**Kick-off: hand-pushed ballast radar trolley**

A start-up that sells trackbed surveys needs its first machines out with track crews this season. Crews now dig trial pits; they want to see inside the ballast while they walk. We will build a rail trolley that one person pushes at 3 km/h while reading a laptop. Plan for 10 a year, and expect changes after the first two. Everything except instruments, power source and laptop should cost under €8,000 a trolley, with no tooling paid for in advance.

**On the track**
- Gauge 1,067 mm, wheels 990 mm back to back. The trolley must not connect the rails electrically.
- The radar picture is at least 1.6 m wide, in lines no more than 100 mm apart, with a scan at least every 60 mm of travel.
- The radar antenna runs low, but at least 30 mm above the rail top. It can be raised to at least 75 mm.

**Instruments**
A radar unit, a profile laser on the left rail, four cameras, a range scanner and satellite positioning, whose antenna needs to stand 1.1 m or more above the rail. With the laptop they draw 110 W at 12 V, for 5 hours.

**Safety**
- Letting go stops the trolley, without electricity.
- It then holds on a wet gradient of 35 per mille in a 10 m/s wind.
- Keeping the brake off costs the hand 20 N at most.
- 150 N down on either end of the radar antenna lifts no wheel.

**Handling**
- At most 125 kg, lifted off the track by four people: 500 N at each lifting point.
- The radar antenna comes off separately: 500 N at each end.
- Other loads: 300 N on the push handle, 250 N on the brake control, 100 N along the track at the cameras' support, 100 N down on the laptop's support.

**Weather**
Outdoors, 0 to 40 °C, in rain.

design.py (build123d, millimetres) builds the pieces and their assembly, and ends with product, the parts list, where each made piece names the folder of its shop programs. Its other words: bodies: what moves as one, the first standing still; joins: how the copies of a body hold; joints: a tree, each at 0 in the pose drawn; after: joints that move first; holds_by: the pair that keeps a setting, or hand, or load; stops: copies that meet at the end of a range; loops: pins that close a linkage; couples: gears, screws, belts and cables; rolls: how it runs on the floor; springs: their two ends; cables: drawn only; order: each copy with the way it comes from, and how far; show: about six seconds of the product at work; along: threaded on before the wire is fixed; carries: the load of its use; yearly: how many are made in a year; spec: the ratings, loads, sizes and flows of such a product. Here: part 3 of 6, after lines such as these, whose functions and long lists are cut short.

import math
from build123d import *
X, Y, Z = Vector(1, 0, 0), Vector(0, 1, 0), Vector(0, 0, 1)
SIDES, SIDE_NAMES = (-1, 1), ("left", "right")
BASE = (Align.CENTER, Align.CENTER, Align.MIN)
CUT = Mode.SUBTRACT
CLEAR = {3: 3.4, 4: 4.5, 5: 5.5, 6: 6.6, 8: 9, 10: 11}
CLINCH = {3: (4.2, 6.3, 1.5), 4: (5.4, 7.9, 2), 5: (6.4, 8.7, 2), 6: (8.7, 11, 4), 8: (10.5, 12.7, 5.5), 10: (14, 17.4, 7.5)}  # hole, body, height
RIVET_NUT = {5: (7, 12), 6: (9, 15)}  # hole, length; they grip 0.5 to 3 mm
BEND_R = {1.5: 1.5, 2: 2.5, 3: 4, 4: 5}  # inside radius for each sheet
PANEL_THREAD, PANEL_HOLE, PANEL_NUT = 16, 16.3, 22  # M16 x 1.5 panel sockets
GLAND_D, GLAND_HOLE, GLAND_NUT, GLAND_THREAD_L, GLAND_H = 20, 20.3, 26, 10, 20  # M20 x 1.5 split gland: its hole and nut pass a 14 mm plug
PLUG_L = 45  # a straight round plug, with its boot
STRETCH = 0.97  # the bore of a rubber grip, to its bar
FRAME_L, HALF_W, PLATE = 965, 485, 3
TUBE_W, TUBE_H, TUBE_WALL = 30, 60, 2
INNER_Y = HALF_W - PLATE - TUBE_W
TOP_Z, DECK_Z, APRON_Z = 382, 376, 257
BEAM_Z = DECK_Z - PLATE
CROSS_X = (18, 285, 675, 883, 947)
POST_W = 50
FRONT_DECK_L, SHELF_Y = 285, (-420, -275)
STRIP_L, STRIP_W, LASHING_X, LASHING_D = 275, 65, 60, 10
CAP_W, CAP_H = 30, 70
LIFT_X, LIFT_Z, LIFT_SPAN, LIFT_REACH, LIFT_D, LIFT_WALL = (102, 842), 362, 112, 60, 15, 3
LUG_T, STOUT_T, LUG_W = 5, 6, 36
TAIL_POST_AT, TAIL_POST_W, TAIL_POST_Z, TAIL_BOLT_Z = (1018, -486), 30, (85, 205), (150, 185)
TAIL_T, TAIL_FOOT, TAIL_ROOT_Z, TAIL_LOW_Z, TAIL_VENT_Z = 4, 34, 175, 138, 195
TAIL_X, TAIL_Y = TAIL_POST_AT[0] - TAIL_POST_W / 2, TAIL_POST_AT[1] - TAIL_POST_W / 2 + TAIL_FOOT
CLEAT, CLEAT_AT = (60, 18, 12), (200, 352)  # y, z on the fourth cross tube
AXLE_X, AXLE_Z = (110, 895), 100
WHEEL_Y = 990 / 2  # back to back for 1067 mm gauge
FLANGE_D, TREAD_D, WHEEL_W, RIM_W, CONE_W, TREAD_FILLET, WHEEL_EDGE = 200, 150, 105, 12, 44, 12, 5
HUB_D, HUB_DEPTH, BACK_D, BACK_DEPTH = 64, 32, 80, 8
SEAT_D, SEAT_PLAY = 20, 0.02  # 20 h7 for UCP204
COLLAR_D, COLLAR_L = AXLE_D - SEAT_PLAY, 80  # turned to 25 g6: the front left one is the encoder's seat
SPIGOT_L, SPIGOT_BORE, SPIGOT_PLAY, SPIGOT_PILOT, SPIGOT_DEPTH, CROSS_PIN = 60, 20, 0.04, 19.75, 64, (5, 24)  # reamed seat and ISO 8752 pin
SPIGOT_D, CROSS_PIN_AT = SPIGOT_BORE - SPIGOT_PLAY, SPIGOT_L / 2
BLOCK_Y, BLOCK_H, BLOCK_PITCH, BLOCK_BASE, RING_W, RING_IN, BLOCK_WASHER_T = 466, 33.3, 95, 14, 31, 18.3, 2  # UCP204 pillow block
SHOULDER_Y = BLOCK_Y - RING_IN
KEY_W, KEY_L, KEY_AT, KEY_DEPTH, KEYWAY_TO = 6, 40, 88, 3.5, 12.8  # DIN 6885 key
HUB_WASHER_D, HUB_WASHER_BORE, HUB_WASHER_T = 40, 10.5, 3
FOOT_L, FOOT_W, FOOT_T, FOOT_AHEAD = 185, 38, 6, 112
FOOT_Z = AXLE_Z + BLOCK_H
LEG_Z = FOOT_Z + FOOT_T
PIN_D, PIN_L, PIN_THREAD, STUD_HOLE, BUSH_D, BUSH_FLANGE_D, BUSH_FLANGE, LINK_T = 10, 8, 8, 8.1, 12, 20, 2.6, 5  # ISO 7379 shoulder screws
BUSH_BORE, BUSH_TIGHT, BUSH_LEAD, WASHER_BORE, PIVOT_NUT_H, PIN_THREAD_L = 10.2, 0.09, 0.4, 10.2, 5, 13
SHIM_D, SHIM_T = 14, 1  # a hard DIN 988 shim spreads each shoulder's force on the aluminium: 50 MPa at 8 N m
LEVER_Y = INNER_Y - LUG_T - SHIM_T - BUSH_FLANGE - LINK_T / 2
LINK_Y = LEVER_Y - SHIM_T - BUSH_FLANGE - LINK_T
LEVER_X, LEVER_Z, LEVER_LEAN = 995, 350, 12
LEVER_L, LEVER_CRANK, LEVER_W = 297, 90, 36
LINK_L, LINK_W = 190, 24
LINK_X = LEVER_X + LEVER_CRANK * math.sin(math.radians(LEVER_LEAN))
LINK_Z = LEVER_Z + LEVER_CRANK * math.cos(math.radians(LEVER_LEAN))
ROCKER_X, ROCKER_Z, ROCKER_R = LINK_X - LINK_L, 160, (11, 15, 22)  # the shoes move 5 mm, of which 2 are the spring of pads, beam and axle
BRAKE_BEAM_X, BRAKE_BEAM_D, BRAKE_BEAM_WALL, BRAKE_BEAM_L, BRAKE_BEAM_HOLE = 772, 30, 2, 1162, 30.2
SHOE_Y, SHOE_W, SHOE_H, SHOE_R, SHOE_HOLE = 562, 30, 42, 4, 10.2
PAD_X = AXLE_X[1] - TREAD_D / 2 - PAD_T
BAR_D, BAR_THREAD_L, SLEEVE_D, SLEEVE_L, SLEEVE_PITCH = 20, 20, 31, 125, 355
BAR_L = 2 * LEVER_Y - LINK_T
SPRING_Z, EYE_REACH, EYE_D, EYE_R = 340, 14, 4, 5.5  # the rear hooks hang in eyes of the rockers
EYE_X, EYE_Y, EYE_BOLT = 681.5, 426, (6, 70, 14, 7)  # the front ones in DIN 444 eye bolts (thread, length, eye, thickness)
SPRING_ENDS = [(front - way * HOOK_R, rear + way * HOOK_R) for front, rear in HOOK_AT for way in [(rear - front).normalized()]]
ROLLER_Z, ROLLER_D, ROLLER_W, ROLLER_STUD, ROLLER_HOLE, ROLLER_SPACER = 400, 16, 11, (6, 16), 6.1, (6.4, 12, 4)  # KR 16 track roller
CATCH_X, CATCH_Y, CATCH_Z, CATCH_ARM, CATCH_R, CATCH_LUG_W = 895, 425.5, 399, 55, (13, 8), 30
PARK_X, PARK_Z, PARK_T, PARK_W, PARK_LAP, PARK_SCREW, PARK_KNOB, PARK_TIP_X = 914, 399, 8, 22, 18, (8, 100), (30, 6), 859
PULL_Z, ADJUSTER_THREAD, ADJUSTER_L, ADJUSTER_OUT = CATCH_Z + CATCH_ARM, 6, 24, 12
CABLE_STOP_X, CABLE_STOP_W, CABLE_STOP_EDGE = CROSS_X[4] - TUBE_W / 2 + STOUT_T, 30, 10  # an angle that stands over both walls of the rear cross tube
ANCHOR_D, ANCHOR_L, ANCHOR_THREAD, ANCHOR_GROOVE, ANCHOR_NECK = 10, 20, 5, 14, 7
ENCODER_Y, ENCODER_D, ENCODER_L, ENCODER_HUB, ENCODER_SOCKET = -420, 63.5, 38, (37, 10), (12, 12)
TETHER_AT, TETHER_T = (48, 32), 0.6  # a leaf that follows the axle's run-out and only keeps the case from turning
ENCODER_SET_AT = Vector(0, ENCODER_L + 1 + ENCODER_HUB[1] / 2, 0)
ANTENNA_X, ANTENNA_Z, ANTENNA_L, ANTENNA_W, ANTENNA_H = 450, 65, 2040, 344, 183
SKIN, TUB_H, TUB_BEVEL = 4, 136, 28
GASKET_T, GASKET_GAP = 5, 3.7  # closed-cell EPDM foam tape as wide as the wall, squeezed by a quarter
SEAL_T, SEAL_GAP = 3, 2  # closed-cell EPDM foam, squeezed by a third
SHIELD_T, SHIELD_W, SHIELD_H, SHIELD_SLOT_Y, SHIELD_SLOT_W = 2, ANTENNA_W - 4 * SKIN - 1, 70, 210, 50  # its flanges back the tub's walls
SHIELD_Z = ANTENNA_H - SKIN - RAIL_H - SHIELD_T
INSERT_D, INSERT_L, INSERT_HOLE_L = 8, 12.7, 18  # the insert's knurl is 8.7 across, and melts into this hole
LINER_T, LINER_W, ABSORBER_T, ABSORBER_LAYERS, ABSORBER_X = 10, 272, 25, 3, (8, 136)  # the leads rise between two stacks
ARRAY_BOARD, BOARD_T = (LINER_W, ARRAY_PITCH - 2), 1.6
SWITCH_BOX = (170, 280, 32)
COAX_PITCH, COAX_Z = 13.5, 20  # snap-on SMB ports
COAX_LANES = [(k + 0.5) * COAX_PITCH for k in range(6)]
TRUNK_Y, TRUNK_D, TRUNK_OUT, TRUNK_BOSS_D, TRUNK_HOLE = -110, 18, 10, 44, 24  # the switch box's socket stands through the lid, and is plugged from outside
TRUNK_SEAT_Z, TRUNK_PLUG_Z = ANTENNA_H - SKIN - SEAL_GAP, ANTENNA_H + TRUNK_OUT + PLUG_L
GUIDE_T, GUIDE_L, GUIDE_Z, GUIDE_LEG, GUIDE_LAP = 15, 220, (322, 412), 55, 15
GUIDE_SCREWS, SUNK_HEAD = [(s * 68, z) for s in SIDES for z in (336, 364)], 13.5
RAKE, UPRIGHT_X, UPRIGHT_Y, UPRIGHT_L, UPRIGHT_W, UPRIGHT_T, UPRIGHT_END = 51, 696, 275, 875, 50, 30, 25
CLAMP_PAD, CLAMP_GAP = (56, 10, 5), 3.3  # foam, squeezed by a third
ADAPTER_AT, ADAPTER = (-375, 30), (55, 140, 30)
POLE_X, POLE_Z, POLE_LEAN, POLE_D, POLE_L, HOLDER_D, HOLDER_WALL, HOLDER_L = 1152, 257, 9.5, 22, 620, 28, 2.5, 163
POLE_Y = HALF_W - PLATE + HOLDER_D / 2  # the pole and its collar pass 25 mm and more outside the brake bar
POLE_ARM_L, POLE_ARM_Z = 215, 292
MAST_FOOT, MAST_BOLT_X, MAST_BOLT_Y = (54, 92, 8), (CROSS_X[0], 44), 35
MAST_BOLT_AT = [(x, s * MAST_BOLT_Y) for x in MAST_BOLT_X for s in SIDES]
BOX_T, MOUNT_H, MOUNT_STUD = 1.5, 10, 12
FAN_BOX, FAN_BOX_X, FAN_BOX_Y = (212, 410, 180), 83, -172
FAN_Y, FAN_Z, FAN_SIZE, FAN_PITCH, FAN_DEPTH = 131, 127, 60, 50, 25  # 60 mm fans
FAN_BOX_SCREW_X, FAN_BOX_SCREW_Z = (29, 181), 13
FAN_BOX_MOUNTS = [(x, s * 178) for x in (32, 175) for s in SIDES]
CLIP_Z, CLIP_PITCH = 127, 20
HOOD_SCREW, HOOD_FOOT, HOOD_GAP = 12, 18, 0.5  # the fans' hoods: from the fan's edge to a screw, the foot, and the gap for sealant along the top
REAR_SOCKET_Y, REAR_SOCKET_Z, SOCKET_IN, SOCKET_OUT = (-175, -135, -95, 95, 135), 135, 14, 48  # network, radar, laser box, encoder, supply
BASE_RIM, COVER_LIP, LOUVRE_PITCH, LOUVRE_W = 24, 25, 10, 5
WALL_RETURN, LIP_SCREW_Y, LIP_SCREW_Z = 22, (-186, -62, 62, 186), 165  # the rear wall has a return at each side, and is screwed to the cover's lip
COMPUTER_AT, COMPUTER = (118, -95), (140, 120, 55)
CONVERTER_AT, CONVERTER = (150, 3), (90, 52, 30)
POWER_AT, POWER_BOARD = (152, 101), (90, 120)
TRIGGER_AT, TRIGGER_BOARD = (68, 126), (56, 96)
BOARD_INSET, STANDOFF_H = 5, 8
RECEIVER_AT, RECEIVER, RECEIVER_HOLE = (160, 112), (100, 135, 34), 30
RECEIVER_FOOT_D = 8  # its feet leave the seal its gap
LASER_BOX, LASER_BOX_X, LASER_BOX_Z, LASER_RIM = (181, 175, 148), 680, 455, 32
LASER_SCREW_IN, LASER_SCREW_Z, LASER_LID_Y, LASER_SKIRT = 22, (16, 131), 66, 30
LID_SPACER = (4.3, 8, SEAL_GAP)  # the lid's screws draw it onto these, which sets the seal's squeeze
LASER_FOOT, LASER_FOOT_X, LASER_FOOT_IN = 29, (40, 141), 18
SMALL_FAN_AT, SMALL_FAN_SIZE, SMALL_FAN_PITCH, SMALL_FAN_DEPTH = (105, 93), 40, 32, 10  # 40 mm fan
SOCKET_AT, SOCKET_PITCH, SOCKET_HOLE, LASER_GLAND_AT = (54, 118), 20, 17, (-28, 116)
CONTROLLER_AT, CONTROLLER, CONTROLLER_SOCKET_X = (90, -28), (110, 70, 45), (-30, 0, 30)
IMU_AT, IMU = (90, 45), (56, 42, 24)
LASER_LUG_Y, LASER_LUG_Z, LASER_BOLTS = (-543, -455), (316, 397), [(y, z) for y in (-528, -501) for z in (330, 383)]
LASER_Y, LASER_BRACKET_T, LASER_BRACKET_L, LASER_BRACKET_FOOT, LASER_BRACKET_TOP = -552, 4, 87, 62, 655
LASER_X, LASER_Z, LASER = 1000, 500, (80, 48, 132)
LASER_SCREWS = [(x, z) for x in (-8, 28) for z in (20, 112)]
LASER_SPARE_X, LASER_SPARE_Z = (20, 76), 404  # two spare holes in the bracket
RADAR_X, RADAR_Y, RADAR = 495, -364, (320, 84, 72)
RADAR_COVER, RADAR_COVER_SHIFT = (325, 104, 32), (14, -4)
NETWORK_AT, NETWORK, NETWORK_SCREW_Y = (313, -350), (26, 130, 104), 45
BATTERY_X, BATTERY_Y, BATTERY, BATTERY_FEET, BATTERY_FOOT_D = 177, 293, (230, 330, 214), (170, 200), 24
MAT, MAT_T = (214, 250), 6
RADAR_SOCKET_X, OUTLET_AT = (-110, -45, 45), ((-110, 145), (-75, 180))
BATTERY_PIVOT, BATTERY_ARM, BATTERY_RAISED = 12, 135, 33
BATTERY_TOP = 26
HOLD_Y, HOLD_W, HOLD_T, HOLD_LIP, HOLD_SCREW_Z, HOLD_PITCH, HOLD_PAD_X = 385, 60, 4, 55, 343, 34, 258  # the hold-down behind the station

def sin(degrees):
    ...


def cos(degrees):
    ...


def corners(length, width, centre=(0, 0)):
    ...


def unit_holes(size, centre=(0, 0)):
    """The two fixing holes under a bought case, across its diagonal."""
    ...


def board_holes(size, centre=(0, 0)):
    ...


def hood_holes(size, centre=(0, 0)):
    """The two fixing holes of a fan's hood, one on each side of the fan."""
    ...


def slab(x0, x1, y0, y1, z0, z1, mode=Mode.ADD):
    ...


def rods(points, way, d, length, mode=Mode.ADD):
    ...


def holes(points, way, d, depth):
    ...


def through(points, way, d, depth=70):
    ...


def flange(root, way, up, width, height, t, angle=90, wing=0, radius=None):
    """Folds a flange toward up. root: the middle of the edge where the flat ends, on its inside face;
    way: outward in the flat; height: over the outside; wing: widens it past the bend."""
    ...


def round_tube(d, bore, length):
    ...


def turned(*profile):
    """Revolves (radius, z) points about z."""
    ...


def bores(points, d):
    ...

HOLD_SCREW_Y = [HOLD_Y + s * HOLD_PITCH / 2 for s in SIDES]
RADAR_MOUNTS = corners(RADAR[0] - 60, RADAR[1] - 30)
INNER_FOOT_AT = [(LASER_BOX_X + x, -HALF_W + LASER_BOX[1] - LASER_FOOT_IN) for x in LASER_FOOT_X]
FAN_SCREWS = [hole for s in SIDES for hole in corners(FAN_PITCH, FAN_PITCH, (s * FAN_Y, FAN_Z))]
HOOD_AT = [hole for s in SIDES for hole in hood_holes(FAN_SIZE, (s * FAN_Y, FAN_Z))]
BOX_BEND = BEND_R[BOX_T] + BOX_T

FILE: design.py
def make_fan_box_cover():
    length, width, height = FAN_BOX
    half, top = width / 2 - BOX_BEND, height - BOX_T
    with BuildPart() as cover:
        with BuildSketch(Plane.XY.offset(top)):
            Rectangle(length - BOX_BEND, 2 * half, align=(Align.MIN, Align.CENTER))
            bores(unit_holes(RECEIVER, RECEIVER_AT), CLEAR[4])
            bores([RECEIVER_AT], RECEIVER_HOLE)  # the receiver's sockets
        extrude(amount=BOX_T)
        flange((length - BOX_BEND, 0, top), X, -Z, 2 * half, COVER_LIP, BOX_T)
        for s in SIDES:
            flange(((length - BOX_BEND) / 2, s * half, top), Y * s, -Z, length - BOX_BEND, height, BOX_T)
        through([(x, 0, FAN_BOX_SCREW_Z) for x in FAN_BOX_SCREW_X], Y, CLEAR[4], width)
        holes([(length, y, LIP_SCREW_Z) for y in LIP_SCREW_Y], -X, CLEAR[4], BOX_T)
    return cover.part


def make_fan_box_front():
    _, width, height = FAN_BOX
    with BuildPart() as panel:
        with BuildSketch(Plane.YZ) as outline:
            Rectangle(width - 2 * BOX_T, height - BOX_T, align=(Align.CENTER, Align.MIN))
            fillet(outline.vertices().group_by(Axis.Y)[-1], BEND_R[BOX_T])
            bores([(s * FAN_Y, FAN_Z) for s in SIDES], FAN_SIZE - 4)
            bores(FAN_SCREWS + [(s * CLIP_PITCH / 2, CLIP_Z) for s in SIDES], CLEAR[4])
            bores(HOOD_AT, CLINCH[4][0])
        extrude(amount=BOX_T)
    return panel.part


def make_fan(size, pitch, depth, hole):
    """Its strut side is z = 0."""
    hub = size * 0.22
    with BuildPart() as fan:
        with BuildSketch():
            RectangleRounded(size, size, 4)
            Circle(size / 2 - 1.5, mode=CUT)
            bores(corners(pitch, pitch), hole)
        extrude(amount=depth)
        Cylinder(hub, depth - 1, align=BASE)
        for turn in (45, 135):
            Box(size - 2, 2.5, 2, rotation=(0, 0, turn), align=BASE)
        with Locations((0, 0, depth / 2 + 0.5)):
            with PolarLocations((hub + size / 2 - 4) / 2, 7):
                Box(size / 2 - hub - 1, size * 0.24, 1, rotation=(25, 0, 0))
    return fan.part


def make_fan_hood(size):
    """Its feet stand on z = 0, on both sides of the fan; y is up, and it is open below."""
    half, depth = size / 2 + 3, 0.45 * size
    edge, face = half - BOX_BEND, depth - BOX_T
    middle, length = (edge - half) / 2, edge + half
    with BuildPart() as hood:
        slab(-edge, edge, -half, edge, face, depth)
        flange((0, edge, face), Y, -Z, 2 * edge, depth - HOOD_GAP, BOX_T, wing=BOX_BEND)
        for s in SIDES:
            flange((s * edge, middle, face), X * s, -Z, length, depth - BOX_BEND, BOX_T)
            flange((s * half, middle, BOX_BEND), -Z, X * s, length, HOOD_FOOT, BOX_T)
        holes([(x, y, 0) for x, y in hood_holes(size)], Z, CLEAR[4], BOX_T)
    return hood.part


def make_tie_mount():
    with BuildPart() as mount:
        with BuildSketch():
            SlotOverall(CLIP_PITCH + 14, 14)
        extrude(amount=8)
        slab(-4, 4, -7, 7, 2, 5, CUT)
        holes([(s * CLIP_PITCH / 2, 0, 0) for s in SIDES], Z, 4, 8)
    return mount.part


def make_rubber_mount():
    with BuildPart() as mount:
        turned((0, -MOUNT_STUD), (3, -MOUNT_STUD), (3, 0), (10, 0), (10, 2), (9, MOUNT_H / 2), (10, MOUNT_H - 2), (10, MOUNT_H), (3, MOUNT_H),
               (3, MOUNT_H + MOUNT_STUD), (0, MOUNT_H + MOUNT_STUD))
    return mount.part


def case(size, radius=4):
    """The case of a bought unit, with two M4 holes underneath."""
    with BuildSketch() as outline:
        RectangleRounded(size[0], size[1], radius)
    extrude(outline.sketch, size[2])
    holes(unit_holes(size), Z, 4, 9)


def plugs(points, way, d):
    """Round plugs in their sockets: coupling ring, shell and boot."""
    for across, share in ((d, 1 / 3), (d - 3, 2 / 3), (d - 7, 1)):
        rods(points, way, across, share * PLUG_L)


def fins(size, count, depth):
    with Locations((0, 0, size[2] - depth)):
        with GridLocations(0, size[1] / (count + 1), 1, count):
            Box(size[0], size[1] / (count + 1) / 2, depth, align=BASE, mode=CUT)


def make_sensor_computer():
    with BuildPart() as unit:
        case(COMPUTER)
        fins(COMPUTER, 11, 12)
        slab(-COMPUTER[0] / 2 - 3, 0, -52, 52, 12, 41)  # two rows of sockets
    return unit.part


def make_converter():
    with BuildPart() as unit:
        case(CONVERTER)
        fins(CONVERTER, 6, 8)
        slab(-CONVERTER[0] / 2, 14 - CONVERTER[0] / 2, -22, 22, 20, CONVERTER[2] + 4)  # terminals
    return unit.part


def make_array_switch_box():
    (_, width, height), floor = SWITCH_BOX, SHIELD_Z + SHIELD_T
    with BuildPart() as unit:
        case(SWITCH_BOX)
        for s in SIDES:
            rods([(a * x, s * width / 2, COAX_Z) for a in SIDES for x in COAX_LANES], Y * s, 6, 5)
        rods([(0, TRUNK_Y, height)], Z, TRUNK_BOSS_D, TRUNK_SEAT_Z - floor - height)
        rods([(0, TRUNK_Y, height)], Z, TRUNK_D, ANTENNA_H + TRUNK_OUT - floor - height)
        plugs([(0, TRUNK_Y, ANTENNA_H + TRUNK_OUT - floor)], Z, TRUNK_D)
    return unit.part


def make_laptop_adapter():
    with BuildPart() as unit:
        case(ADAPTER)
        fillet(unit.edges().group_by(Axis.Z)[-1], 3)
    return unit.part


def make_receiver():
    with BuildPart() as unit:
        case(RECEIVER, 10)
        fillet(unit.edges().group_by(Axis.Z)[-1], 4)
        rods([(0, 0, 0)], -Z, 24, 6)
        rods(unit_holes(RECEIVER), -Z, RECEIVER_FOOT_D, SEAL_GAP)
        holes(unit_holes(RECEIVER), -Z, 4, SEAL_GAP)
    return unit.part


def make_receiver_seal():  # keeps rain out of the holes in the fan box's roof
    with BuildPart() as seal:
        with BuildSketch():
            RectangleRounded(RECEIVER[0], RECEIVER[1], 10)
            bores([(0, 0)], RECEIVER_HOLE)
            bores(unit_holes(RECEIVER), RECEIVER_FOOT_D + 0.5)
        extrude(amount=SEAL_T)
    return seal.part


def make_panel_socket():  # with its plug; the panel is z = 0
    with BuildPart() as socket:
        turned((0, -SOCKET_IN), (6.5, -SOCKET_IN), (6.5, -8), (PANEL_THREAD / 2, -8), (PANEL_THREAD / 2, 6), (10, 6), (10, 20), (8, 22), (8, 38), (5, SOCKET_OUT),
               (0, SOCKET_OUT))
        hexagon(19, 0, 3.5)
    return socket.part


def make_receiver_display():
    with BuildPart() as panel:
        with BuildSketch():
            RectangleRounded(RECEIVER[0] - 14, RECEIVER[1] - 40, 6)
        extrude(amount=2)
    return panel.part


def plain_board(size):
    with BuildSketch() as outline:
        Rectangle(*size)
        bores(board_holes(size), 3.2)
    extrude(outline.sketch, BOARD_T)

def make_power_board():
    with BuildPart() as board:
        plain_board(POWER_BOARD)
    return board.part


def make_trigger_board():
    with BuildPart() as board:
        plain_board(TRIGGER_BOARD)
    return board.part


def make_rocker_switch():
    with BuildPart() as switch:
        slab(-10.5, 10.5, -7.5, 7.5, 0, 2)
        slab(-9.5, 9.5, -6.35, 6.35, -11, 0)
        with BuildSketch(Plane.XZ):
            Polygon((-8.3, 2), (8.3, 2), (8.3, 5), (-8.3, 3), align=None)
        extrude(amount=5, both=True)
        for s in SIDES:
            slab(s * 3.1, s * 3.9, -2.4, 2.4, -17, -11)
    return switch.part


# Laser box. Its origin is the middle of its floor's front edge.

LASER_SIDE_AT = [(x, z) for x in (LASER_SCREW_IN, LASER_BOX[0] - LASER_SCREW_IN) for z in LASER_SCREW_Z]
LASER_LID_AT = corners(LASER_BOX[0] - 2 * LASER_SCREW_IN, 2 * LASER_LID_Y, (LASER_BOX[0] / 2, 0))


def make_laser_box_body():
    length, width, height = LASER_BOX
    half, top = width / 2 - BOX_T - BOX_BEND, height - BOX_T - SEAL_GAP - BOX_BEND
    with BuildPart() as body:
        slab(BOX_BEND, length - BOX_BEND, -half, half, 0, BOX_T)
        for way, face in ((-X, BOX_T), (X, length - BOX_T)):
            flange((face - way.X * BEND_R[BOX_T], 0, BOX_T), way, Z, 2 * half, top, BOX_T)
            flange((face, 0, top), Z, -way, 2 * half, LASER_RIM, BOX_T)
            for s in SIDES:
                flange((face, s * half, (top + BOX_BEND) / 2), Y * s, -way, top - BOX_BEND - 4, LASER_RIM, BOX_T)
        through([(x, 0, z) for x, z in LASER_SIDE_AT], Y, CLINCH[4][0], width)
        holes([(x, y, top) for x, y in LASER_LID_AT], Z, CLINCH[4][0], BOX_BEND)
        holes(unit_holes(CONTROLLER, CONTROLLER_AT) + unit_holes(IMU, IMU_AT), Z, CLEAR[4], BOX_T)
        holes([(0, *SOCKET_AT)], X, SOCKET_HOLE, BOX_T)
        holes([(0, y, z) for y, z in corners(SOCKET_PITCH, SOCKET_PITCH, SOCKET_AT)], X, CLEAR[3], BOX_T)
        holes([(length, *LASER_GLAND_AT)], -X, GLAND_HOLE, BOX_T)
    return body.part


def laser_panel(inward, drop):
    """Its outer face lies on y = 0; it reaches down by drop to a foot."""
    length, _, height = LASER_BOX
    slab(0, length, 0, inward * BOX_T, BOX_BEND - drop, height - BOX_BEND - 0.5)
    flange((length / 2, inward * BOX_T, BOX_BEND - drop), -Z, Y * inward, length, LASER_FOOT, BOX_T)
    through([(x, 0, z) for x, z in LASER_SIDE_AT], Y, CLEAR[4], 10)
    holes([(x, inward * LASER_FOOT_IN, -drop) for x in LASER_FOOT_X], Z, CLEAR[5], BOX_T)


def make_laser_box_outer_panel():
    with BuildPart() as panel:
        laser_panel(1, LASER_BOX_Z - TOP_Z)
        through([(SMALL_FAN_AT[0], 0, SMALL_FAN_AT[1])], Y, SMALL_FAN_SIZE - 3, 10)
        through([(x, 0, z) for x, z in corners(SMALL_FAN_PITCH, SMALL_FAN_PITCH, SMALL_FAN_AT)], Y, CLEAR[3], 10)
        through([(x, 0, z) for x, z in hood_holes(SMALL_FAN_SIZE, SMALL_FAN_AT)], Y, CLINCH[4][0], 10)
    return panel.part


def make_laser_box_inner_panel():
    with BuildPart() as panel:
        laser_panel(-1, LASER_BOX_Z - DECK_Z)
        with BuildSketch(Plane.XZ):
            with Locations((LASER_BOX[0] / 2, 40)):
                with GridLocations(LOUVRE_PITCH, 0, 7, 1):
                    SlotOverall(44, LOUVRE_W, rotation=90)  # air outlet
        extrude(amount=BOX_T, mode=CUT)
    return panel.part


def make_laser_box_lid():
    """Its skirts lap over the panels."""
    length, width, height = LASER_BOX
    half = width / 2 - BEND_R[BOX_T]
    with BuildPart() as lid:
        slab(0, length, -half, half, 0, BOX_T)
        for s in SIDES:
            flange((length / 2, s * half, 0), Y * s, -Z, length, LASER_SKIRT, BOX_T)
        holes(LASER_LID_AT, Z, CLEAR[4], BOX_T)
        through([(x, 0, z - height + BOX_T) for x, z in LASER_SIDE_AT], Y, CLEAR[4], 2 * width)
    return lid.part


def make_laser_lid_seal():  # keeps drips off the controller
    with BuildPart() as seal:
        with BuildSketch():
            with Locations((LASER_BOX[0] / 2, 0)):
                Rectangle(LASER_BOX[0] - 2 * BOX_BEND, LASER_BOX[1] - 2 * BOX_T)
            bores(LASER_LID_AT, round(STRETCH * LID_SPACER[1], 1))  # they grip the spacers
        extrude(amount=SEAL_T)
    return seal.part


def make_round_connector():
    """Flanged socket with its plug; the panel is z = 0."""
    with BuildPart() as connector:
        with BuildSketch():
            RectangleRounded(27, 27, 3)
            bores(corners(SOCKET_PITCH, SOCKET_PITCH), 3.2)
        extrude(amount=2.5)
        turned((0, -10), (8, -10), (8, 2.5), (10, 2.5), (10, 22), (8, 24), (8, 42), (11, 44), (11, 58), (6, 64), (0, 64))
    return connector.part


def make_laser_controller():
    with BuildPart() as unit:
        case(CONTROLLER)
        plugs([(x, 0, CONTROLLER[2]) for x in CONTROLLER_SOCKET_X], Z, 14)
    return unit.part


def make_inertial_sensor():
    with BuildPart() as unit:
        case(IMU)
        rods([(0, 0, IMU[2])], Z, 10, 6)
    return unit.part


def make_laser_bracket():
    """The origin is its lower outer corner."""
    t, low = LASER_BRACKET_T, LASER_LUG_Z[0]
    bend, foot, start = BEND_R[t] + t, LASER_LUG_Z[1] - low, FRAME_L + STOUT_T
    with BuildPart() as bracket:
        with BuildSketch(Plane.XZ) as outline:
            with Locations((bend, 0)):
                Rectangle(LASER_BRACKET_L - bend, LASER_BRACKET_TOP - low, align=Align.MIN)
            fillet([v for v in outline.vertices() if v.X > 2 * bend or v.Y > foot], 3)
            bores([(LASER_X + x - start, LASER_Z + z - low) for x, z in LASER_SCREWS], CLEAR[4])
            bores([(x, LASER_SPARE_Z - low) for x in LASER_SPARE_X], CLEAR[4])
        extrude(amount=-t)
        flange((bend, t, foot / 2), -X, Y, foot, LASER_BRACKET_FOOT, t)
        holes([(0, y - LASER_Y, z - low) for y, z in LASER_BOLTS], X, CLEAR[5], t)
    return bracket.part


def make_laser_head():
    """Its fixing face is y = 0; it looks down."""
    length, width, height = LASER
    with BuildPart() as head:
        slab(-length / 2, length / 2, -width, 0, 0, height)
        chamfer(head.edges().filter_by(Axis.Z), 3)
        with BuildSketch(Plane((-4, -width / 2, 0))):
            RectangleRounded(58, width - 4, 8)
        extrude(amount=-58)
        holes([(-4, -width / 2, -58)], Z, 30, 3)
        rods([(x, 2 - width, -48) for x in (-22, -4, 14)], -Y, 5, 1.5)
        rods([(0, -width, 113)], -Y, 14, 1.5)  # screw cap
        slab(-5, 5, -width - 1.5, -width - 0.5, 112.25, 113.75, CUT)
        rods([(-6, -width / 2, height)], Z, 14, PLUG_L)  # plug
        holes([(x, 0, z) for x, z in LASER_SCREWS], -Y, 4, 9)
    return head.part


# Radar unit, network switch and battery station

RADAR_COVER_AT = corners(RADAR[0] - 80, RADAR[1] - 36, (RADAR_COVER_SHIFT[0], 0))


def make_radar_unit():
    length, width, height = RADAR
    with BuildPart() as unit:
        Box(length, width, height, align=BASE)
        with Locations((0, -width / 2, 34)):
            with GridLocations(8, 0, 30, 1):
                Box(3, 3, 14, mode=CUT)
        rods([(x, -width / 2, 14) for x in (-120, 128)], -Y, 22, 6)
        rods([(-12, -width / 2, 18)], -Y, 8, 2)
        rods([(x, width / 2, 26) for x in RADAR_SOCKET_X], Y, TRUNK_D, 12)  # sockets
        plugs([(x, width / 2 + 12, 26) for x in RADAR_SOCKET_X], Y, TRUNK_D)
        holes(RADAR_MOUNTS, Z, 6, MOUNT_STUD + 2)
        holes([(x, y, height) for x, y in RADAR_COVER_AT], -Z, 4, 9)
    return unit.part


def make_radar_cover():
    length, width, height = RADAR_COVER
    half = width / 2 - BOX_BEND
    with BuildPart() as cover:
        with BuildSketch():
            Rectangle(length, 2 * half)
            bores([(x - RADAR_COVER_SHIFT[0], y - RADAR_COVER_SHIFT[1]) for x, y in RADAR_COVER_AT], CLEAR[4])
        extrude(amount=BOX_T)
        for s in SIDES:
            flange((0, s * half, 0), Y * s, -Z, length, height, BOX_T)
    return cover.part


def make_network_switch():
    length, width, height = NETWORK
    with BuildPart() as unit:
        Box(length, width, height, align=BASE)
        slab(-length / 2, 1 - length / 2, -width / 2, width / 2, 50, 53, CUT)
        slab(-8, 8, 0, width / 2 + 3, 14, 92)  # row of sockets
        holes([(0, s * NETWORK_SCREW_Y) for s in SIDES], Z, 4, 9)
    return unit.part


def make_network_switch_end():
    with BuildPart() as end:
        Box(NETWORK[0], 4, NETWORK[2], align=BASE)
    return end.part


def make_battery_mat():
    with BuildPart() as mat:
        with BuildSketch():
            RectangleRounded(*MAT, 10)
            bores(corners(*BATTERY_FEET), BATTERY_FOOT_D + 0.6)
        extrude(amount=MAT_T)
    return mat.part


GRILLE, GRILLE_Z = (196, 128, 4), 126


def make_battery_station():
    length, width, height = BATTERY
    top, r = MOUNT_H + height, 9
    with BuildPart() as station:
        with Locations((0, 0, MOUNT_H)):
            Box(length, width, height, align=BASE)
        fillet(station.edges(), 14)
        with BuildSketch(Plane.XY.offset(top)):
            with Locations((8, 0)):
                RectangleRounded(190, width - 68, 14)
        extrude(amount=BATTERY_TOP, taper=12)
        slab(BATTERY_PIVOT + r, length / 2 - 16, 16 - width / 2, width / 2 - 16, top, top + 22)  # the handle stands up against this
        rods([(BATTERY_PIVOT, 15 - width / 2, top + r)], Y, 8, width - 30)
        rods(corners(*BATTERY_FEET), Z, BATTERY_FOOT_D, MOUNT_H)
        for k in range(14):
            slab(-length / 2, 2.5 - length / 2, -85, width / 2 - 22, 42 + 11.5 * k, 47 + 11.5 * k, CUT)
        holes([(-length / 2, k * 130, z) for k in (-1, 0, 1) for z in (30, 204)], X, 8, 6)  # wells of the case's screws
        for s in SIDES:
            slab(-GRILLE[0] / 2, GRILLE[0] / 2, s * (width / 2 - GRILLE[2]), s * width / 2, GRILLE_Z - GRILLE[1] / 2, GRILLE_Z + GRILLE[1] / 2, CUT)
        slab(length / 2 - 2, length / 2, -50, 50, 140, 195, CUT)  # display
        rods([(length / 2, y, z) for y, z in OUTLET_AT], X, 24, 8)  # 12 V outlets
    return station.part


def make_battery_grille():
    with BuildPart() as grille:
        Box(*GRILLE, align=BASE)
        with Locations((0, 0, 1.5)):
            with GridLocations(0, 10, 1, 12):
                Box(GRILLE[0] - 40, 4.5, 3, align=BASE, mode=CUT)
    return grille.part


def make_battery_handle():
    """Folded, it lies along -x from its hinge, the y axis."""
    half = BATTERY[1] / 2 - 16
    with BuildPart() as handle:
        with BuildSketch(Plane.XZ):
            with Locations((-BATTERY_ARM / 2 + 9, 0)):
                SlotCenterToCenter(BATTERY_ARM - 18, 18)
            Circle(4.03, mode=CUT)
        extrude(amount=half, both=True)
        slab(30 - BATTERY_ARM, 10, 17 - half, half - 17, -10, 10, CUT)
    return handle.part


def make_battery_pivot_cap():
    with BuildPart() as cap:
        turned((0, 0), (7, 0), (7, 1), (5, 2), (0, 2))
    return cap.part


HOLD_X, HOLD_FOOT_Z = CROSS_X[1] + TUBE_W / 2, HOLD_SCREW_Z - 15
HOLD_LIP_Z = DECK_Z + MOUNT_H + BATTERY[2] + BATTERY_TOP + CLAMP_GAP


def make_battery_hold_down():  # its leg lies against x = 0
    flat_end = HOLD_LIP_Z - BEND_R[HOLD_T] - HOLD_FOOT_Z
    with BuildPart() as hold:
        slab(0, HOLD_T, -HOLD_W / 2, HOLD_W / 2, 0, flat_end)
        flange((0, 0, flat_end), Z, -X, HOLD_W, HOLD_LIP, HOLD_T)
        holes([(0, y - HOLD_Y, HOLD_SCREW_Z - HOLD_FOOT_Z) for y in HOLD_SCREW_Y], X, CLEAR[6], HOLD_T)
    return hold.part


# Standard parts. A screw's origin is the middle of the face that bears on the work.

HEX_AF = {3: 5.5, 4: 7, 5: 8, 6: 10, 8: 13, 10: 16, 12: 18}


def hexagon(across, z, height, mode=Mode.ADD):
    with BuildSketch(Plane.XY.offset(z)) as outline:
        RegularPolygon(across / 2, 6, major_radius=False)
    extrude(outline.sketch, height, mode=mode)


def hex_socket(across, top, depth):
    hexagon(across, top - depth, depth, CUT)


def shank(d, length):
    tip = min(0.12 * d, 0.6)
    turned((0, -length), (d / 2 - tip, -length), (d / 2, tip - length), (d / 2, 0), (0, 0))


def make_button_screw(d, length):
    head, key = {3: (5.7, 2), 4: (7.6, 2.5), 5: (9.5, 3), 6: (10.5, 4), 6.35: (11.1, 4), 8: (14, 5), 10: (17.5, 6)}[d]
    r, h = head / 2, 0.55 * d
    with BuildPart() as screw:
        with BuildSketch(Plane.XZ):
            with BuildLine():
                Polyline((0.52 * r, h), (0, h), (0, 0), (r, 0), (r, 0.15 * h))
                ThreePointArc((r, 0.15 * h), (0.8 * r, 0.64 * h), (0.52 * r, h))
            make_face()
        revolve(axis=Axis.Z)
        shank(d, length)
        hex_socket(key, h, 0.6 * h)
    return screw.part


def make_cap_screw(d, length):
    head, key = {3: (5.5, 2.5), 4: (7, 3), 5: (8.5, 4), 6: (10, 5), 8: (13, 6)}[d]
    with BuildPart() as screw:
        turned((0, 0), (head / 2, 0), (head / 2, 0.9 * d), (head / 2 - 0.1 * d, d), (0, d))
        shank(d, length)
        hex_socket(key, d, 0.55 * d)
    return screw.part


def make_countersunk_screw(d, length):
    """Its flat top is z = 0."""
    r, tip = 1.12 * d, 0.1 * d
    with BuildPart() as screw:
        turned((0, -length), (d / 2 - tip, -length), (d / 2, tip - length), (d / 2, d / 2 - r), (r, 0), (0, 0))
        hex_socket(2 * d / 3, 0, 0.44 * d)
    return screw.part


def make_hex_bolt(d, length):
    with BuildPart() as bolt:
        hexagon(HEX_AF[d], 0, {6: 4, 8: 5.3, 10: 6.4}[d])
        shank(d, length)
    return bolt.part


def make_set_screw(d, length):
    with BuildPart() as screw:
        shank(d, length)
        hex_socket(d / 2, 0, 0.6 * d)
    return screw.part


def make_shoulder_screw(length, head=7):
    r, tip = PIN_D / 2 - 0.015, -length - PIN_THREAD_L
    with BuildPart() as screw:
        turned((0, tip), (3.4, tip), (4, tip + 0.6), (4, -length), (r, -length), (r, 0), (8, 0), (8, head - 0.7), (7.3, head), (0, head))
        hex_socket(5, head, 4)
    return screw.part


def make_parking_screw():
    with BuildPart() as screw:
        rods([(0, 0, 0)], Z, *PARK_KNOB)
        shank(*PARK_SCREW)
    return screw.part


def make_thumb_screw(d, length):
    """DIN 464."""
    head, height, rim = {5: (20, 11.5, 4), 6: (24, 15, 5)}[d]
    with BuildPart() as screw:
        turned((0, 0), (d, 0), (d, height - rim), (head / 2, height - rim), (head / 2, height), (0, height))
        shank(d, length)
    return screw.part


def make_nut(d, height):
    with BuildPart() as nut:
        hexagon(HEX_AF[d], 0, height)
        holes([(0, 0, 0)], Z, d, height)
    return nut.part


def make_lock_nut(d):
    metal, height = {3: (2.4, 4), 4: (3.2, 5), 5: (4.7, 6.2), 6: (5.2, 7), 8: (6.8, 9.2), 10: (8.4, 11.4)}[d]
    with BuildPart() as nut:
        hexagon(HEX_AF[d], 0, metal)
        with Locations((0, 0, metal)):
            Cone(0.47 * HEX_AF[d], 0.4 * HEX_AF[d], height - metal, align=BASE)
        holes([(0, 0, 0)], Z, d, height)
    return nut.part


def make_wing_nut():
    with BuildPart() as nut:
        Cone(8, 6.25, 10, align=BASE)
        with BuildSketch(Plane.XZ):
            Polygon((-6, 1), (6, 1), (19.5, 12), (18, 20), (11, 20), (5, 9), (-5, 9), (-11, 20), (-18, 20), (-19.5, 12), align=None)
        extrude(amount=2, both=True)
        holes([(0, 0, 0)], Z, 8, 20)
    return nut.part


def make_washer(bore, d, t):
    with BuildPart() as washer:
        round_tube(d, bore, t)
    return washer.part


def make_clinch_nut(d):
    hole, body, height = CLINCH[d]
    with BuildPart() as nut:
        turned((d / 2, -0.9), (hole / 2, -0.9), (hole / 2, 0), (body / 2, 0), (body / 2, height), (d / 2, height))
    return nut.part


def make_standoff():
    with BuildPart() as standoff:
        round_tube(CLINCH[3][0], 3, STANDOFF_H)
    return standoff.part


def make_rivet_nut(d, hole, length):
    with BuildPart() as nut:
        turned((d / 2, -length), (hole / 2 - 0.4, -length), (hole / 2, 0.4 - length), (hole / 2, 0), (d / 2, 0))
    return nut.part


def make_closed_rivet_nut():
    hole, depth = RIVET_NUT[6]
    with BuildPart() as nut:
        turned((0, -depth - 4), (hole / 2 - 0.4, -depth - 4), (hole / 2, -depth - 3.6), (hole / 2, 0), (3, 0), (3, -depth), (0, -depth))
    return nut.part


def make_grommet(hole, bore, t):
    """The sheet's middle is z = 0."""
    r, half = hole / 2, t / 2
    with BuildPart() as grommet:
        turned((bore / 2, -half - 2), (r + 0.5, -half - 2), (r + 1.5, -half), (r, -half), (r, half), (r + 1.5, half), (r + 0.5, half + 2), (bore / 2, half + 2))
    return grommet.part


CLIP_AXIS = 5


def make_cable_clip():
    """The cable runs along x."""
    with BuildPart() as clip:
        Box(19, 19, 2, align=BASE)
        slab(-5, 5, -4.5, 4.5, 2, CLIP_AXIS + 4)
        through([(0, 0, CLIP_AXIS)], X, 5.2)
        slab(-5, 5, -1.8, 1.8, CLIP_AXIS, CLIP_AXIS + 4, CUT)
    return clip.part


def make_insert():
    with BuildPart() as insert:
        turned((3, -INSERT_L), (INSERT_D / 2, -INSERT_L), (INSERT_D / 2, 0), (3, 0))
    return insert.part


def make_gland_nut(d, across):
    with BuildPart() as nut:
        hexagon(across, 0, 4)
        holes([(0, 0, 0)], Z, d, 4)
    return nut.part


def make_split_gland():
    """Its two halves close round a lead that has its plugs on."""
    r = GLAND_D / 2
    with BuildPart() as gland:
        turned((0, -GLAND_THREAD_L), (r, -GLAND_THREAD_L), (r, 0), (12, 0), (12, GLAND_H - 3), (10, GLAND_H), (0, GLAND_H))
        hexagon(GLAND_NUT, 0, 7)
        through([(0, 0, 0)], Z, 6.2)
    return gland.part


# Where the copies lie, how they are joined, and the order in which they go together

# Every screw without a lock nut goes in with medium threadlocker; on the antenna, one that doesn't craze ASA.

PLACES, JOINS = {}, []


def aim(point, way, across=None):
    return Plane(Vector(point), x_dir=across, z_dir=way).location


def use(name, *places):
    """Adds copies of a piece, and gives their names."""
    known = PLACES.setdefault(name, [])
    known += places
    return [f"{name}-{k + 1}" for k in range(len(known) - len(places), len(known))]


def row(name, points, way, within=Location()):
    return use(name, *[within * aim(point, way) for point in points])


def place_of(copy):
    name, _, number = copy.rpartition("-")
    return PLACES[name][int(number) - 1]


def placed(name, piece):
    return [place * piece for place in PLACES[name]]


def join(kind, first, second):
    """Pairs the two lists one by one; a list of one joins all of the other."""
    count = max(len(first), len(second))
    JOINS.extend([first[k * len(first) // count], second[k * len(second) // count], kind] for k in range(count))
    return first


def put(copies, way, travel, *further):
    """further: the moves that lead on from there to the open."""
    if further:
        return [{"put": copies, "path": [[round(v, 3) for v in move] for move in (way * travel, *further)]}]
    return [{"put": copies, "from": [round(v, 5) for v in way], "travel": travel}]


def outward(copies, travel, sign=1):
    """Left copies go in from the left, right ones from the right; sign -1: from the middle."""
    return [step for s in SIDES for step in put([c for c in copies if place_of(c).position.Y * s > 0], Y * (s * sign), travel)]


def drive(copies, travel=30, sign=1):
    """Each copy goes in along its own axis."""
    ways = {}
    for copy in copies:
        ways.setdefault(tuple(round(sign * v, 5) + 0.0 for v in Plane(place_of(copy)).z_dir), []).append(copy)
    return [step for way, names in ways.items() for step in put(names, way, travel)]


def reached(copies, travel, further, about=(0, 0)):
    """One by one, each along its axis, after a move that is mirrored about a point of the plan."""
    steps = []
    for copy in copies:
        place = place_of(copy)
        x, y = (math.copysign(1, v - middle) for v, middle in zip(place.position, about))
        steps += put([copy], Plane(place).z_dir, travel, (further.X * x, further.Y * y, further.Z))
    return steps


def first(copies):
    return [{"put": copies}]


def group(name, steps, way, travel, *further):
    return [{"group": name, "steps": steps}, *put(["@" + name], way, travel, *further)]


def bolted(screw, nut, points, way, grip, within=Location()):
    """Screws at points, and their nuts behind the grip."""
    return row(screw, points, way, within), row(nut, [Vector(p) - way * grip for p in points], -way, within)


def tighten(*pairs, room=20):
    return [step for screws, nuts in pairs for step in drive(screws, int(screws[0].split("x")[-1].split("-")[0]) + 2) + drive(nuts, room)]


def flat(points, z):
    return [(x, y, z) for x, y in points]


# Frame: TIG welded in a jig

side_members = use("Side member", *[aim((PLATE, s * (INNER_Y + TUBE_W / 2), TOP_Z - TUBE_H / 2), X, Y) for s in SIDES])
CROSS_NAMES = ("Mast cross tube", "Battery cross tube", "Spring cross tube", "Cleat cross tube", "Cross tube")
cross_tubes = [use(name, aim((x, -INNER_Y, BEAM_Z - TUBE_H / 2), Y, -X))[0] for name, x in zip(CROSS_NAMES, CROSS_X)]
deck_bearers = use("Deck bearer", *[aim((CROSS_X[2] + TUBE_W / 2, s * UPRIGHT_Y, BEAM_Z - TUBE_H / 2), X, Y) for s in SIDES])
mast_bearers = use("Mast bearer", *[aim((CROSS_X[0] + TUBE_W / 2, s * MAST_BOLT_Y, BEAM_Z - TUBE_H / 2), X, Y) for s in SIDES])
LEGS = [(x, s) for s in SIDES for x in AXLE_X]
posts = use("Leg post", *[Pos(x, s * (INNER_Y + TUBE_W / 2), LEG_Z) for x, s in LEGS])
axle_beams = use("Axle beam", *[aim((x, -INNER_Y, LEG_Z + POST_W / 2), Y, -X) for x in AXLE_X])
feet = use("Foot plate", *[Pos(x, s * BLOCK_Y, FOOT_Z) for x, s in LEGS])
side_plates = use("Side plate", *[Pos(0, s * (HALF_W - PLATE / 2), LEG_Z) for s in SIDES])
aprons = use("Apron", *[Pos(x, 0, APRON_Z) for x in (0, FRAME_L - PLATE)])
front_deck = use("Front deck", Pos(0, 0, BEAM_Z))
shelf = use("Shelf", Pos(FRONT_DECK_L, SHELF_Y[0], BEAM_Z))
rear_deck = use("Rear deck", Pos(CROSS_X[2], 0, BEAM_Z))
top_strips = use("Top strip", *[Pos(0, s * (HALF_W - STRIP_W / 2), TOP_Z) for s in SIDES])
corner_caps = use("Corner cap", *[Pos(x, s * (HALF_W + PLATE / 2), TOP_Z - CAP_H / 2) for s in SIDES for x in (CAP_W / 2 + 2, FRAME_L - CAP_W / 2 - 2)])
lifting_handles = use("Lifting handle", *[aim((x, s * INNER_Y, LIFT_Z), Y * s, X) for s in SIDES for x in LIFT_X])
lever_lugs = use("Lever lug", *[Pos(LEVER_X, s * (INNER_Y - LUG_T / 2), LEVER_Z) for s in SIDES])
rocker_lugs = use("Rocker lug", *[Pos(ROCKER_X, s * (INNER_Y - LUG_T / 2), ROCKER_Z) for s in SIDES])
CATCH_FACE = CATCH_Y - LINK_T / 2 - BUSH_FLANGE - SHIM_T
catch_lug = use("Catch lug", aim((CATCH_X, CATCH_FACE - LUG_T / 2, CATCH_Z), X, -Z))
parking_lug = use("Parking lug", Pos(PARK_X, LEVER_Y, PARK_Z))
laser_lug = use("Laser lug", Pos(FRAME_L, LASER_LUG_Y[0], LASER_LUG_Z[0]))
encoder_plate = use("Encoder plate", Pos(AXLE_X[0], ENCODER_Y, AXLE_Z))
PULL_Y = CATCH_Y - LINK_T / 2 - ANCHOR_GROOVE
cable_stop = use("Cable stop", Pos(CABLE_STOP_X - STOUT_T, PULL_Y - CABLE_STOP_W + CABLE_STOP_EDGE, DECK_Z))
tail_bracket = use("Tail bracket", Pos(TAIL_X, TAIL_Y, 0))
OUTER_FOOT_AT = [(LASER_BOX_X + x, LASER_FOOT_IN - HALF_W, TOP_Z) for x in LASER_FOOT_X]
POLE_PLACE = Pos(POLE_X, POLE_Y, POLE_Z) * Rot(0, POLE_LEAN, 0)
POLE_ARM = aim((FRAME_L, INNER_Y + UPRIGHT_T / 2, POLE_ARM_Z), X, Z)
pole_arm, pole_holder = use("Pole arm", POLE_ARM), use("Pole holder", POLE_PLACE)
for one, other in ((cross_tubes, side_members[:1]), (cross_tubes, side_members[1:]), (posts, side_members), (posts, axle_beams * 2), (feet, posts),
                   (side_plates, side_members), (feet, side_plates),
                   (aprons, cross_tubes[::4]), (aprons * 2, side_plates), (front_deck, cross_tubes[:2]), (front_deck, side_members), (shelf, cross_tubes[1:3]),
                   (rear_deck, cross_tubes[2:]),
                   (deck_bearers, cross_tubes[2:3]), (deck_bearers, cross_tubes[3:4]), (deck_bearers, rear_deck), (mast_bearers, cross_tubes[:1]),
                   (mast_bearers, cross_tubes[1:2]), (mast_bearers, front_deck),
                   (rear_deck, side_members), (top_strips, side_members), (corner_caps, side_plates), (lifting_handles, side_plates),
                   (lifting_handles, side_members), (lever_lugs, aprons[1:]),
                   (rocker_lugs, axle_beams[1:]), (laser_lug, aprons[1:]), (encoder_plate, axle_beams[:1]),
                   (cable_stop, rear_deck), (catch_lug, rear_deck), (parking_lug, rear_deck), (parking_lug, side_members[1:]),
                   (tail_bracket, posts[1:2]), (pole_arm, aprons[1:]), (pole_holder, pole_arm)):
    join("weld", one, other)
front_nuts = join("press", row("Clinch nut M6", [(FAN_BOX_X + x, FAN_BOX_Y + y, BEAM_Z) for x, y in FAN_BOX_MOUNTS], -Z), front_deck)
rear_nuts = join("press", row("Clinch nut M5", flat(INNER_FOOT_AT, BEAM_Z), -Z), rear_deck)
parking_nut = join("press", row("Clinch nut M8", [(PARK_X, LEVER_Y, PARK_Z)], -X), parking_lug)
rivet_nuts = join("crimp", row("Rivet nut M5", OUTER_FOOT_AT, Z), side_members[:1])
rivet_nuts += join("crimp", row("Long rivet nut", flat(MAST_BOLT_AT, DECK_Z), Z), front_deck)  # each grips 5 mm: deck and tube, drilled as one after welding
rivet_nuts += join("crimp", use("Rivet nut M6", *[aim((ANTENNA_X + x, s * INNER_Y, z), -Y * s) for s in SIDES for x, z in GUIDE_SCREWS]), side_members)
CLEAT_ON = Vector(CROSS_X[3] - TUBE_W / 2, *CLEAT_AT)
rivet_nuts += join("crimp", row("Rivet nut M6", [(HOLD_X, y, HOLD_SCREW_Z) for y in HOLD_SCREW_Y], X), cross_tubes[1:2])
rivet_nuts += join("crimp", row("Rivet nut M5", [CLEAT_ON], -X), cross_tubes[3:4])
frame_cleat, frame_cleat_screw = use("Cable cleat", aim(CLEAT_ON, -X, Y)), row("Button screw M5x20", [CLEAT_ON - X * CLEAT[2]], -X)
arm_plug = join("press", use("Tube plug", POLE_ARM * Pos(0, 0, POLE_ARM_L)), pole_arm)
tail_post = use("Tail post", Pos(*TAIL_POST_AT, TAIL_POST_Z[0]))
tail_plugs = join("press", use("Domed plug", *[aim((*TAIL_POST_AT, z), Z * s, X) for z, s in zip(TAIL_POST_Z, SIDES)]), tail_post)
tail_spacers = row("Tube spacer", [(TAIL_X + TUBE_WALL, TAIL_POST_AT[1], z) for z in TAIL_BOLT_Z], X)
tail_bolts = bolted("Button screw M6x45", "Lock nut M6", [(TAIL_X + TAIL_POST_W, TAIL_POST_AT[1], z) for z in TAIL_BOLT_Z], X, TAIL_T + TAIL_POST_W)
guide_plates = use("Guide plate", *[Pos(ANTENNA_X, s * (INNER_Y - GUIDE_T / 2), GUIDE_Z[0]) * Rot(0, 0, 90 + 90 * s) for s in SIDES])
guide_plate_screws = use("Countersunk screw M6x30", *[aim((ANTENNA_X + x, s * (INNER_Y - GUIDE_T), z), -Y * s) for s in SIDES for x, z in GUIDE_SCREWS])
frame_steps = (first(side_members[:1]) + put(cross_tubes, Y, 20) + put(side_members[1:], Y, 20) + put(deck_bearers + mast_bearers, Z, 70) + put(posts, -Z, 20)
               + put(axle_beams, -Z, 60)
               + put(feet, -Z, 20) + put(rocker_lugs, -X, 20) + put(encoder_plate, X, 20) + put(tail_bracket, X, 20)
               + outward(side_plates, 20)
               + put(aprons[:1], -X, 20) + put(aprons[1:], X, 20) + outward(lifting_handles, 40) + put(shelf, Z, 20)
               + group("front deck", first(front_deck) + drive(front_nuts, 10), Z, 20) + group("rear deck", first(rear_deck) + drive(rear_nuts, 10), Z, 20)
               + put(top_strips, Z, 20) + outward(corner_caps, 20) + put(lever_lugs + laser_lug + pole_arm, X, 20) + put(pole_holder, Y, 20)
               + put(parking_lug, Z, 20) + put(catch_lug, Z, 20) + put(cable_stop, Z, 20) + drive(parking_nut, 5)
               + drive(rivet_nuts, 20) + put(guide_plates, Z, 70) + drive(guide_plate_screws, 32)
               + drive(frame_cleat + arm_plug, 15) + drive(frame_cleat_screw, 22) + put(tail_post, X, 10) + drive(tail_plugs, 10)
               + drive(tail_spacers, 30) + tighten(tail_bolts))

# Wheelsets


def wheelset(name, x, bearers):
    ends = [aim((x, s * SHOULDER_Y, AXLE_Z), Y * s, Z) for s in SIDES]
    hub = WHEEL_Y + WHEEL_W - HUB_DEPTH - SHOULDER_Y

    def along(piece, z):
        return use(piece, *[end * Pos(0, 0, z) for end in ends])

    tube = use("Axle tube", aim((x, COLLAR_L - SHOULDER_Y, AXLE_Z), Y, Z))
    stubs = join("glue", along("Stub axle", 0), tube)  # retaining compound; nothing is welded, so the seats stay in line
    pins = join("press", use("Spring pin", *[end * aim((-CROSS_PIN[1] / 2, 0, -COLLAR_L - CROSS_PIN_AT), X, Z) for end in ends]), stubs)
    rings, spacers, wheels = along("Bearing ring", RING_IN), along("Wheel spacer", RING_W), along("Wheel", WHEEL_Y - SHOULDER_Y)
    washers, nuts = along("Hub washer", hub), along("Lock nut M10", hub + HUB_WASHER_T)  # drawn to 6 N m, which the nylon bears
    keys = use("Key", *[end * Pos(SEAT_D / 2 - KEY_DEPTH, 0, KEY_AT) for end in ends])
    blocks = use("Pillow block", *[Pos(x, s * BLOCK_Y, AXLE_Z) for s in SIDES])
    bolt_at, under = corners(BLOCK_PITCH, 2 * BLOCK_Y, (x, 0)), FOOT_Z - BLOCK_BASE
    bolt_washers = row("Washer M10", flat(bolt_at, under), -Z)
    bolts = bolted("Hex bolt M10x35", "Lock nut M10", flat(bolt_at, under - BLOCK_WASHER_T), -Z, BLOCK_WASHER_T + BLOCK_BASE + FOOT_T)
    by_arch = [nut for nut in bolts[1] if AXLE_X[0] < place_of(nut).position.X < AXLE_X[1]]
    steps = (first(tube) + outward(stubs, SPIGOT_L + 5) + drive(pins, 30) + bearers + outward(blocks + rings, 150) + outward(spacers, 120)
             + put(keys, Z, 10) + outward(wheels, 110) + outward(washers, 40) + outward(nuts, 40))
    return (tube + stubs + pins + rings + spacers + wheels + washers + nuts + keys,
            group(name, steps, -Z, 120) + drive(bolt_washers, 10) + drive(bolts[0], 37)
            + reached([nut for nut in bolts[1] if nut not in by_arch], 18, -Y * 40) + reached(by_arch, 45, -X * 110, (ANTENNA_X, 0)))


ENCODER_PLACE = Pos(AXLE_X[0], ENCODER_Y, AXLE_Z)
encoder, encoder_shaft = use("Encoder", ENCODER_PLACE), use("Encoder shaft", ENCODER_PLACE)
set_screw = row("Set screw M4x6", [ENCODER_SET_AT + Z * (ENCODER_HUB[0] / 2)], Z, ENCODER_PLACE)
front_axle, front_axle_steps = wheelset("front wheelset", AXLE_X[0], put(encoder + encoder_shaft, -Y, 210) + drive(set_screw, 10))
rear_axle, rear_axle_steps = wheelset("rear wheelset", AXLE_X[1], [])

tether_bolt = bolted("Button screw M5x16", "Lock nut M5", [(TETHER_AT[0], STOUT_T, TETHER_AT[1])], Y, TETHER_T + STOUT_T, ENCODER_PLACE)
CLIPS = [aim((CROSS_X[1], -150, BEAM_Z - TUBE_H), -Z, -X),
         aim((AXLE_X[0] + POST_W / 2, -290, LEG_Z + POST_W / 2), X, -Y)]  # they keep the encoder's cable off the axle and the track
cable_clips = join("glue", use("Cable clip", *CLIPS), [cross_tubes[1], axle_beams[0]])
encoder_steps = drive(tether_bolt[0], 18) + put(tether_bolt[1], -Y, 12, X * 60) + drive(cable_clips, 10)

# Brake


def pivots(x, z, face, sides=SIDES, screw="Shoulder screw"):
    """On each side: a bush, a shoulder screw, its nut and its shim, on the plate whose inner face lies at y = face."""
    return (use("Pivot bush", *[aim((x, s * (face - SHIM_T), z), -Y * s) for s in sides]),
            use(screw, *[aim((x, s * (face - SHIM_T - PIN_L), z), -Y * s) for s in sides]),
            use("Pivot nut", *[aim((x, s * (face + LUG_T), z), Y * s) for s in sides]),
            use("Shim", *[aim((x, s * face, z), -Y * s) for s in sides]))


def pinned(pivot):
    return put(pivot[3], Z, 30) + drive(pivot[1], 24) + drive(pivot[2], 10)


LEVER_FACE = LEVER_Y - LINK_T / 2
lever_pivot, rocker_pivot = pivots(LEVER_X, LEVER_Z, INNER_Y - LUG_T), pivots(ROCKER_X, ROCKER_Z, INNER_Y - LUG_T)
link_rear, link_front = pivots(LINK_X, LINK_Z, LEVER_FACE), pivots(ROCKER_X, LINK_Z, LEVER_FACE)
BAR_X, BAR_Z = LEVER_X + LEVER_L * sin(LEVER_LEAN), LEVER_Z + LEVER_L * cos(LEVER_LEAN)
levers = use("Brake lever", *[Pos(LEVER_X, s * LEVER_Y, LEVER_Z) * Rot(0, LEVER_LEAN, 0) for s in SIDES])
brake_bar = use("Brake bar", aim((BAR_X, -BAR_L / 2, BAR_Z), Y))
sleeves = join("press", row("Bar sleeve", [(BAR_X, k * SLEEVE_PITCH - SLEEVE_L / 2, BAR_Z) for k in (-1, 0, 1)], Y), brake_bar)
bar_bolts = use("Hex bolt M8x20", *[aim((BAR_X, s * (LEVER_Y + LINK_T / 2), BAR_Z), Y * s) for s in SIDES])
links = use("Brake link", *[Pos(ROCKER_X + LINK_L / 2, s * LINK_Y, LINK_Z) for s in SIDES])
brake_beam = use("Brake beam", aim((BRAKE_BEAM_X, -BRAKE_BEAM_L / 2, AXLE_Z), Y, X))
rockers = join("weld", use("Brake rocker", *[Pos(ROCKER_X, s * LEVER_Y, ROCKER_Z) for s in SIDES]), brake_beam)
shoes = use("Brake shoe", *[aim((BRAKE_BEAM_X, s * SHOE_Y - SHOE_W / 2, AXLE_Z), Y, X) for s in SIDES])
pad_studs = row("Pad stud", [(PAD_X, s * SHOE_Y, AXLE_Z) for s in SIDES], -X)
pads = join("glue", row("Brake pad", [(PAD_X, s * SHOE_Y, AXLE_Z) for s in SIDES], X), pad_studs)
pad_nuts = [row(name, [(BRAKE_BEAM_X + a * SHOE_H / 2, s * SHOE_Y, AXLE_Z) for s in SIDES], X * a) for name, a in zip(("Lock nut M10", "Thin nut M10"), SIDES)]
beam_plugs = join("press", use("Beam plug", *[aim((BRAKE_BEAM_X, s * BRAKE_BEAM_L / 2, AXLE_Z), Y * s) for s in SIDES]), brake_beam)
ROLLER_PLACE = aim((ROCKER_X, LEVER_FACE - ROLLER_SPACER[2], ROLLER_Z), -Y)
roller_stud, roller = use("Roller stud", ROLLER_PLACE), use("Catch roller", ROLLER_PLACE)
roller_spacer = row("Roller spacer", [(ROCKER_X, LEVER_FACE, ROLLER_Z)], -Y)
roller_nut = row("Lock nut M6", [(ROCKER_X, LEVER_FACE + LINK_T, ROLLER_Z)], Y)
catch = use("Brake catch", aim((CATCH_X, CATCH_Y + LINK_T / 2, CATCH_Z), -Y, X))
catch_pivot = pivots(CATCH_X, CATCH_Z, -CATCH_FACE, SIDES[:1], "Catch pin")
pull_anchor = row("Spring anchor", [(CATCH_X, CATCH_Y - LINK_T / 2, PULL_Z)], -Y)  # takes the Bowden cable's eye
parking_screw = row("Parking screw", [(PARK_TIP_X + PARK_SCREW[1], LEVER_Y, PARK_Z)], X)
parking_stop = row("Lock nut M8", [(PARK_X - CLINCH[PARK_SCREW[0]][2], LEVER_Y, PARK_Z)], -X)
adjuster = row("Cable adjuster", [(CABLE_STOP_X, PULL_Y, PULL_Z)], X)
eye_bolts = use("Eye bolt", *[aim((EYE_X, s * EYE_Y, SPRING_Z), X, Z) for s in SIDES])
eye_nuts = row("Thin nut M6", [(CROSS_X[2] - TUBE_W / 2, s * EYE_Y, SPRING_Z) for s in SIDES], -X)
jam_nuts = row("Thin nut M6", [(CROSS_X[2] - TUBE_W / 2 + TUBE_WALL, s * EYE_Y, SPRING_Z) for s in SIDES], X)
springs = use("Brake spring", *[aim(front, rear - front, Z.cross(rear - front)) for front, rear in SPRING_ENDS])
for bushes, plates in ((lever_pivot[0], levers), (rocker_pivot[0], rockers), (link_rear[0], links), (link_front[0], links), (catch_pivot[0], catch)):
    join("press", bushes, plates)
eye_steps = [step for k, side in enumerate(SIDE_NAMES)
             for step in group(f"{side} eye bolt", first([eye_bolts[k]]) + put([jam_nuts[k]], -X, 58), X, 85, -Z * 360)]
beam_steps = (eye_steps + group("brake beam", first(brake_beam) + outward(rockers, 160) + outward(rocker_pivot[0], 10) + outward(shoes, 40)
                    + [step for k, side in enumerate(SIDE_NAMES)
                       for step in group(f"{side} pad", first([pad_studs[k]]) + put([pads[k]], X, 10) + put([pad_nuts[1][k]], -X, 70), X, 70)]
                    + drive(pad_nuts[0], 25) + drive(beam_plugs, 12), -Z, 330)
              + put(rocker_pivot[3], Z, 30) + drive(rocker_pivot[1], 24) + reached(rocker_pivot[2], 10, -X * 150))
catch_steps = (group("catch", first(catch) + put(catch_pivot[0], -Y, 10) + drive(pull_anchor, 10), Z, 70) + pinned(catch_pivot)
               + drive(roller_spacer, 5) + drive(roller_stud + roller, 20) + drive(roller_nut, 10)
               + drive(adjuster, 20) + drive(parking_screw, 66) + drive(parking_stop, 52))
lever_steps = (group("brake lever", first(brake_bar) + put(sleeves[1:2], Y, 520) + outward(sleeves[::2], 160) + outward(levers, 10) + drive(bar_bolts)
                     + outward(lever_pivot[0], 10), X, 60) + pinned(lever_pivot)
               + [step for k, s in enumerate(SIDES)
                  for step in group(f"link {k + 1}", first([links[k]]) + put([link_rear[0][k], link_front[0][k]], Y * s, 10), Z, 60)]
               + pinned(link_rear) + pinned(link_front) + outward(springs, 40, -1) + drive(eye_nuts, 52))

# Antenna

ANTENNA = Pos(ANTENNA_X, 0, ANTENNA_Z)
END_Y, ARRAY_Z, LID_SEAT = ANTENNA_L / 2 - SKIN / 2, SKIN + LINER_T, TUB_H + GASKET_GAP
tub = use("Antenna tub", ANTENNA)
tub_ends = join("glue", use("Tub end", *[ANTENNA * Pos(0, s * END_Y, 0) for s in SIDES]), tub)  # gap-filling acrylic adhesive, as on the lid and the pillars
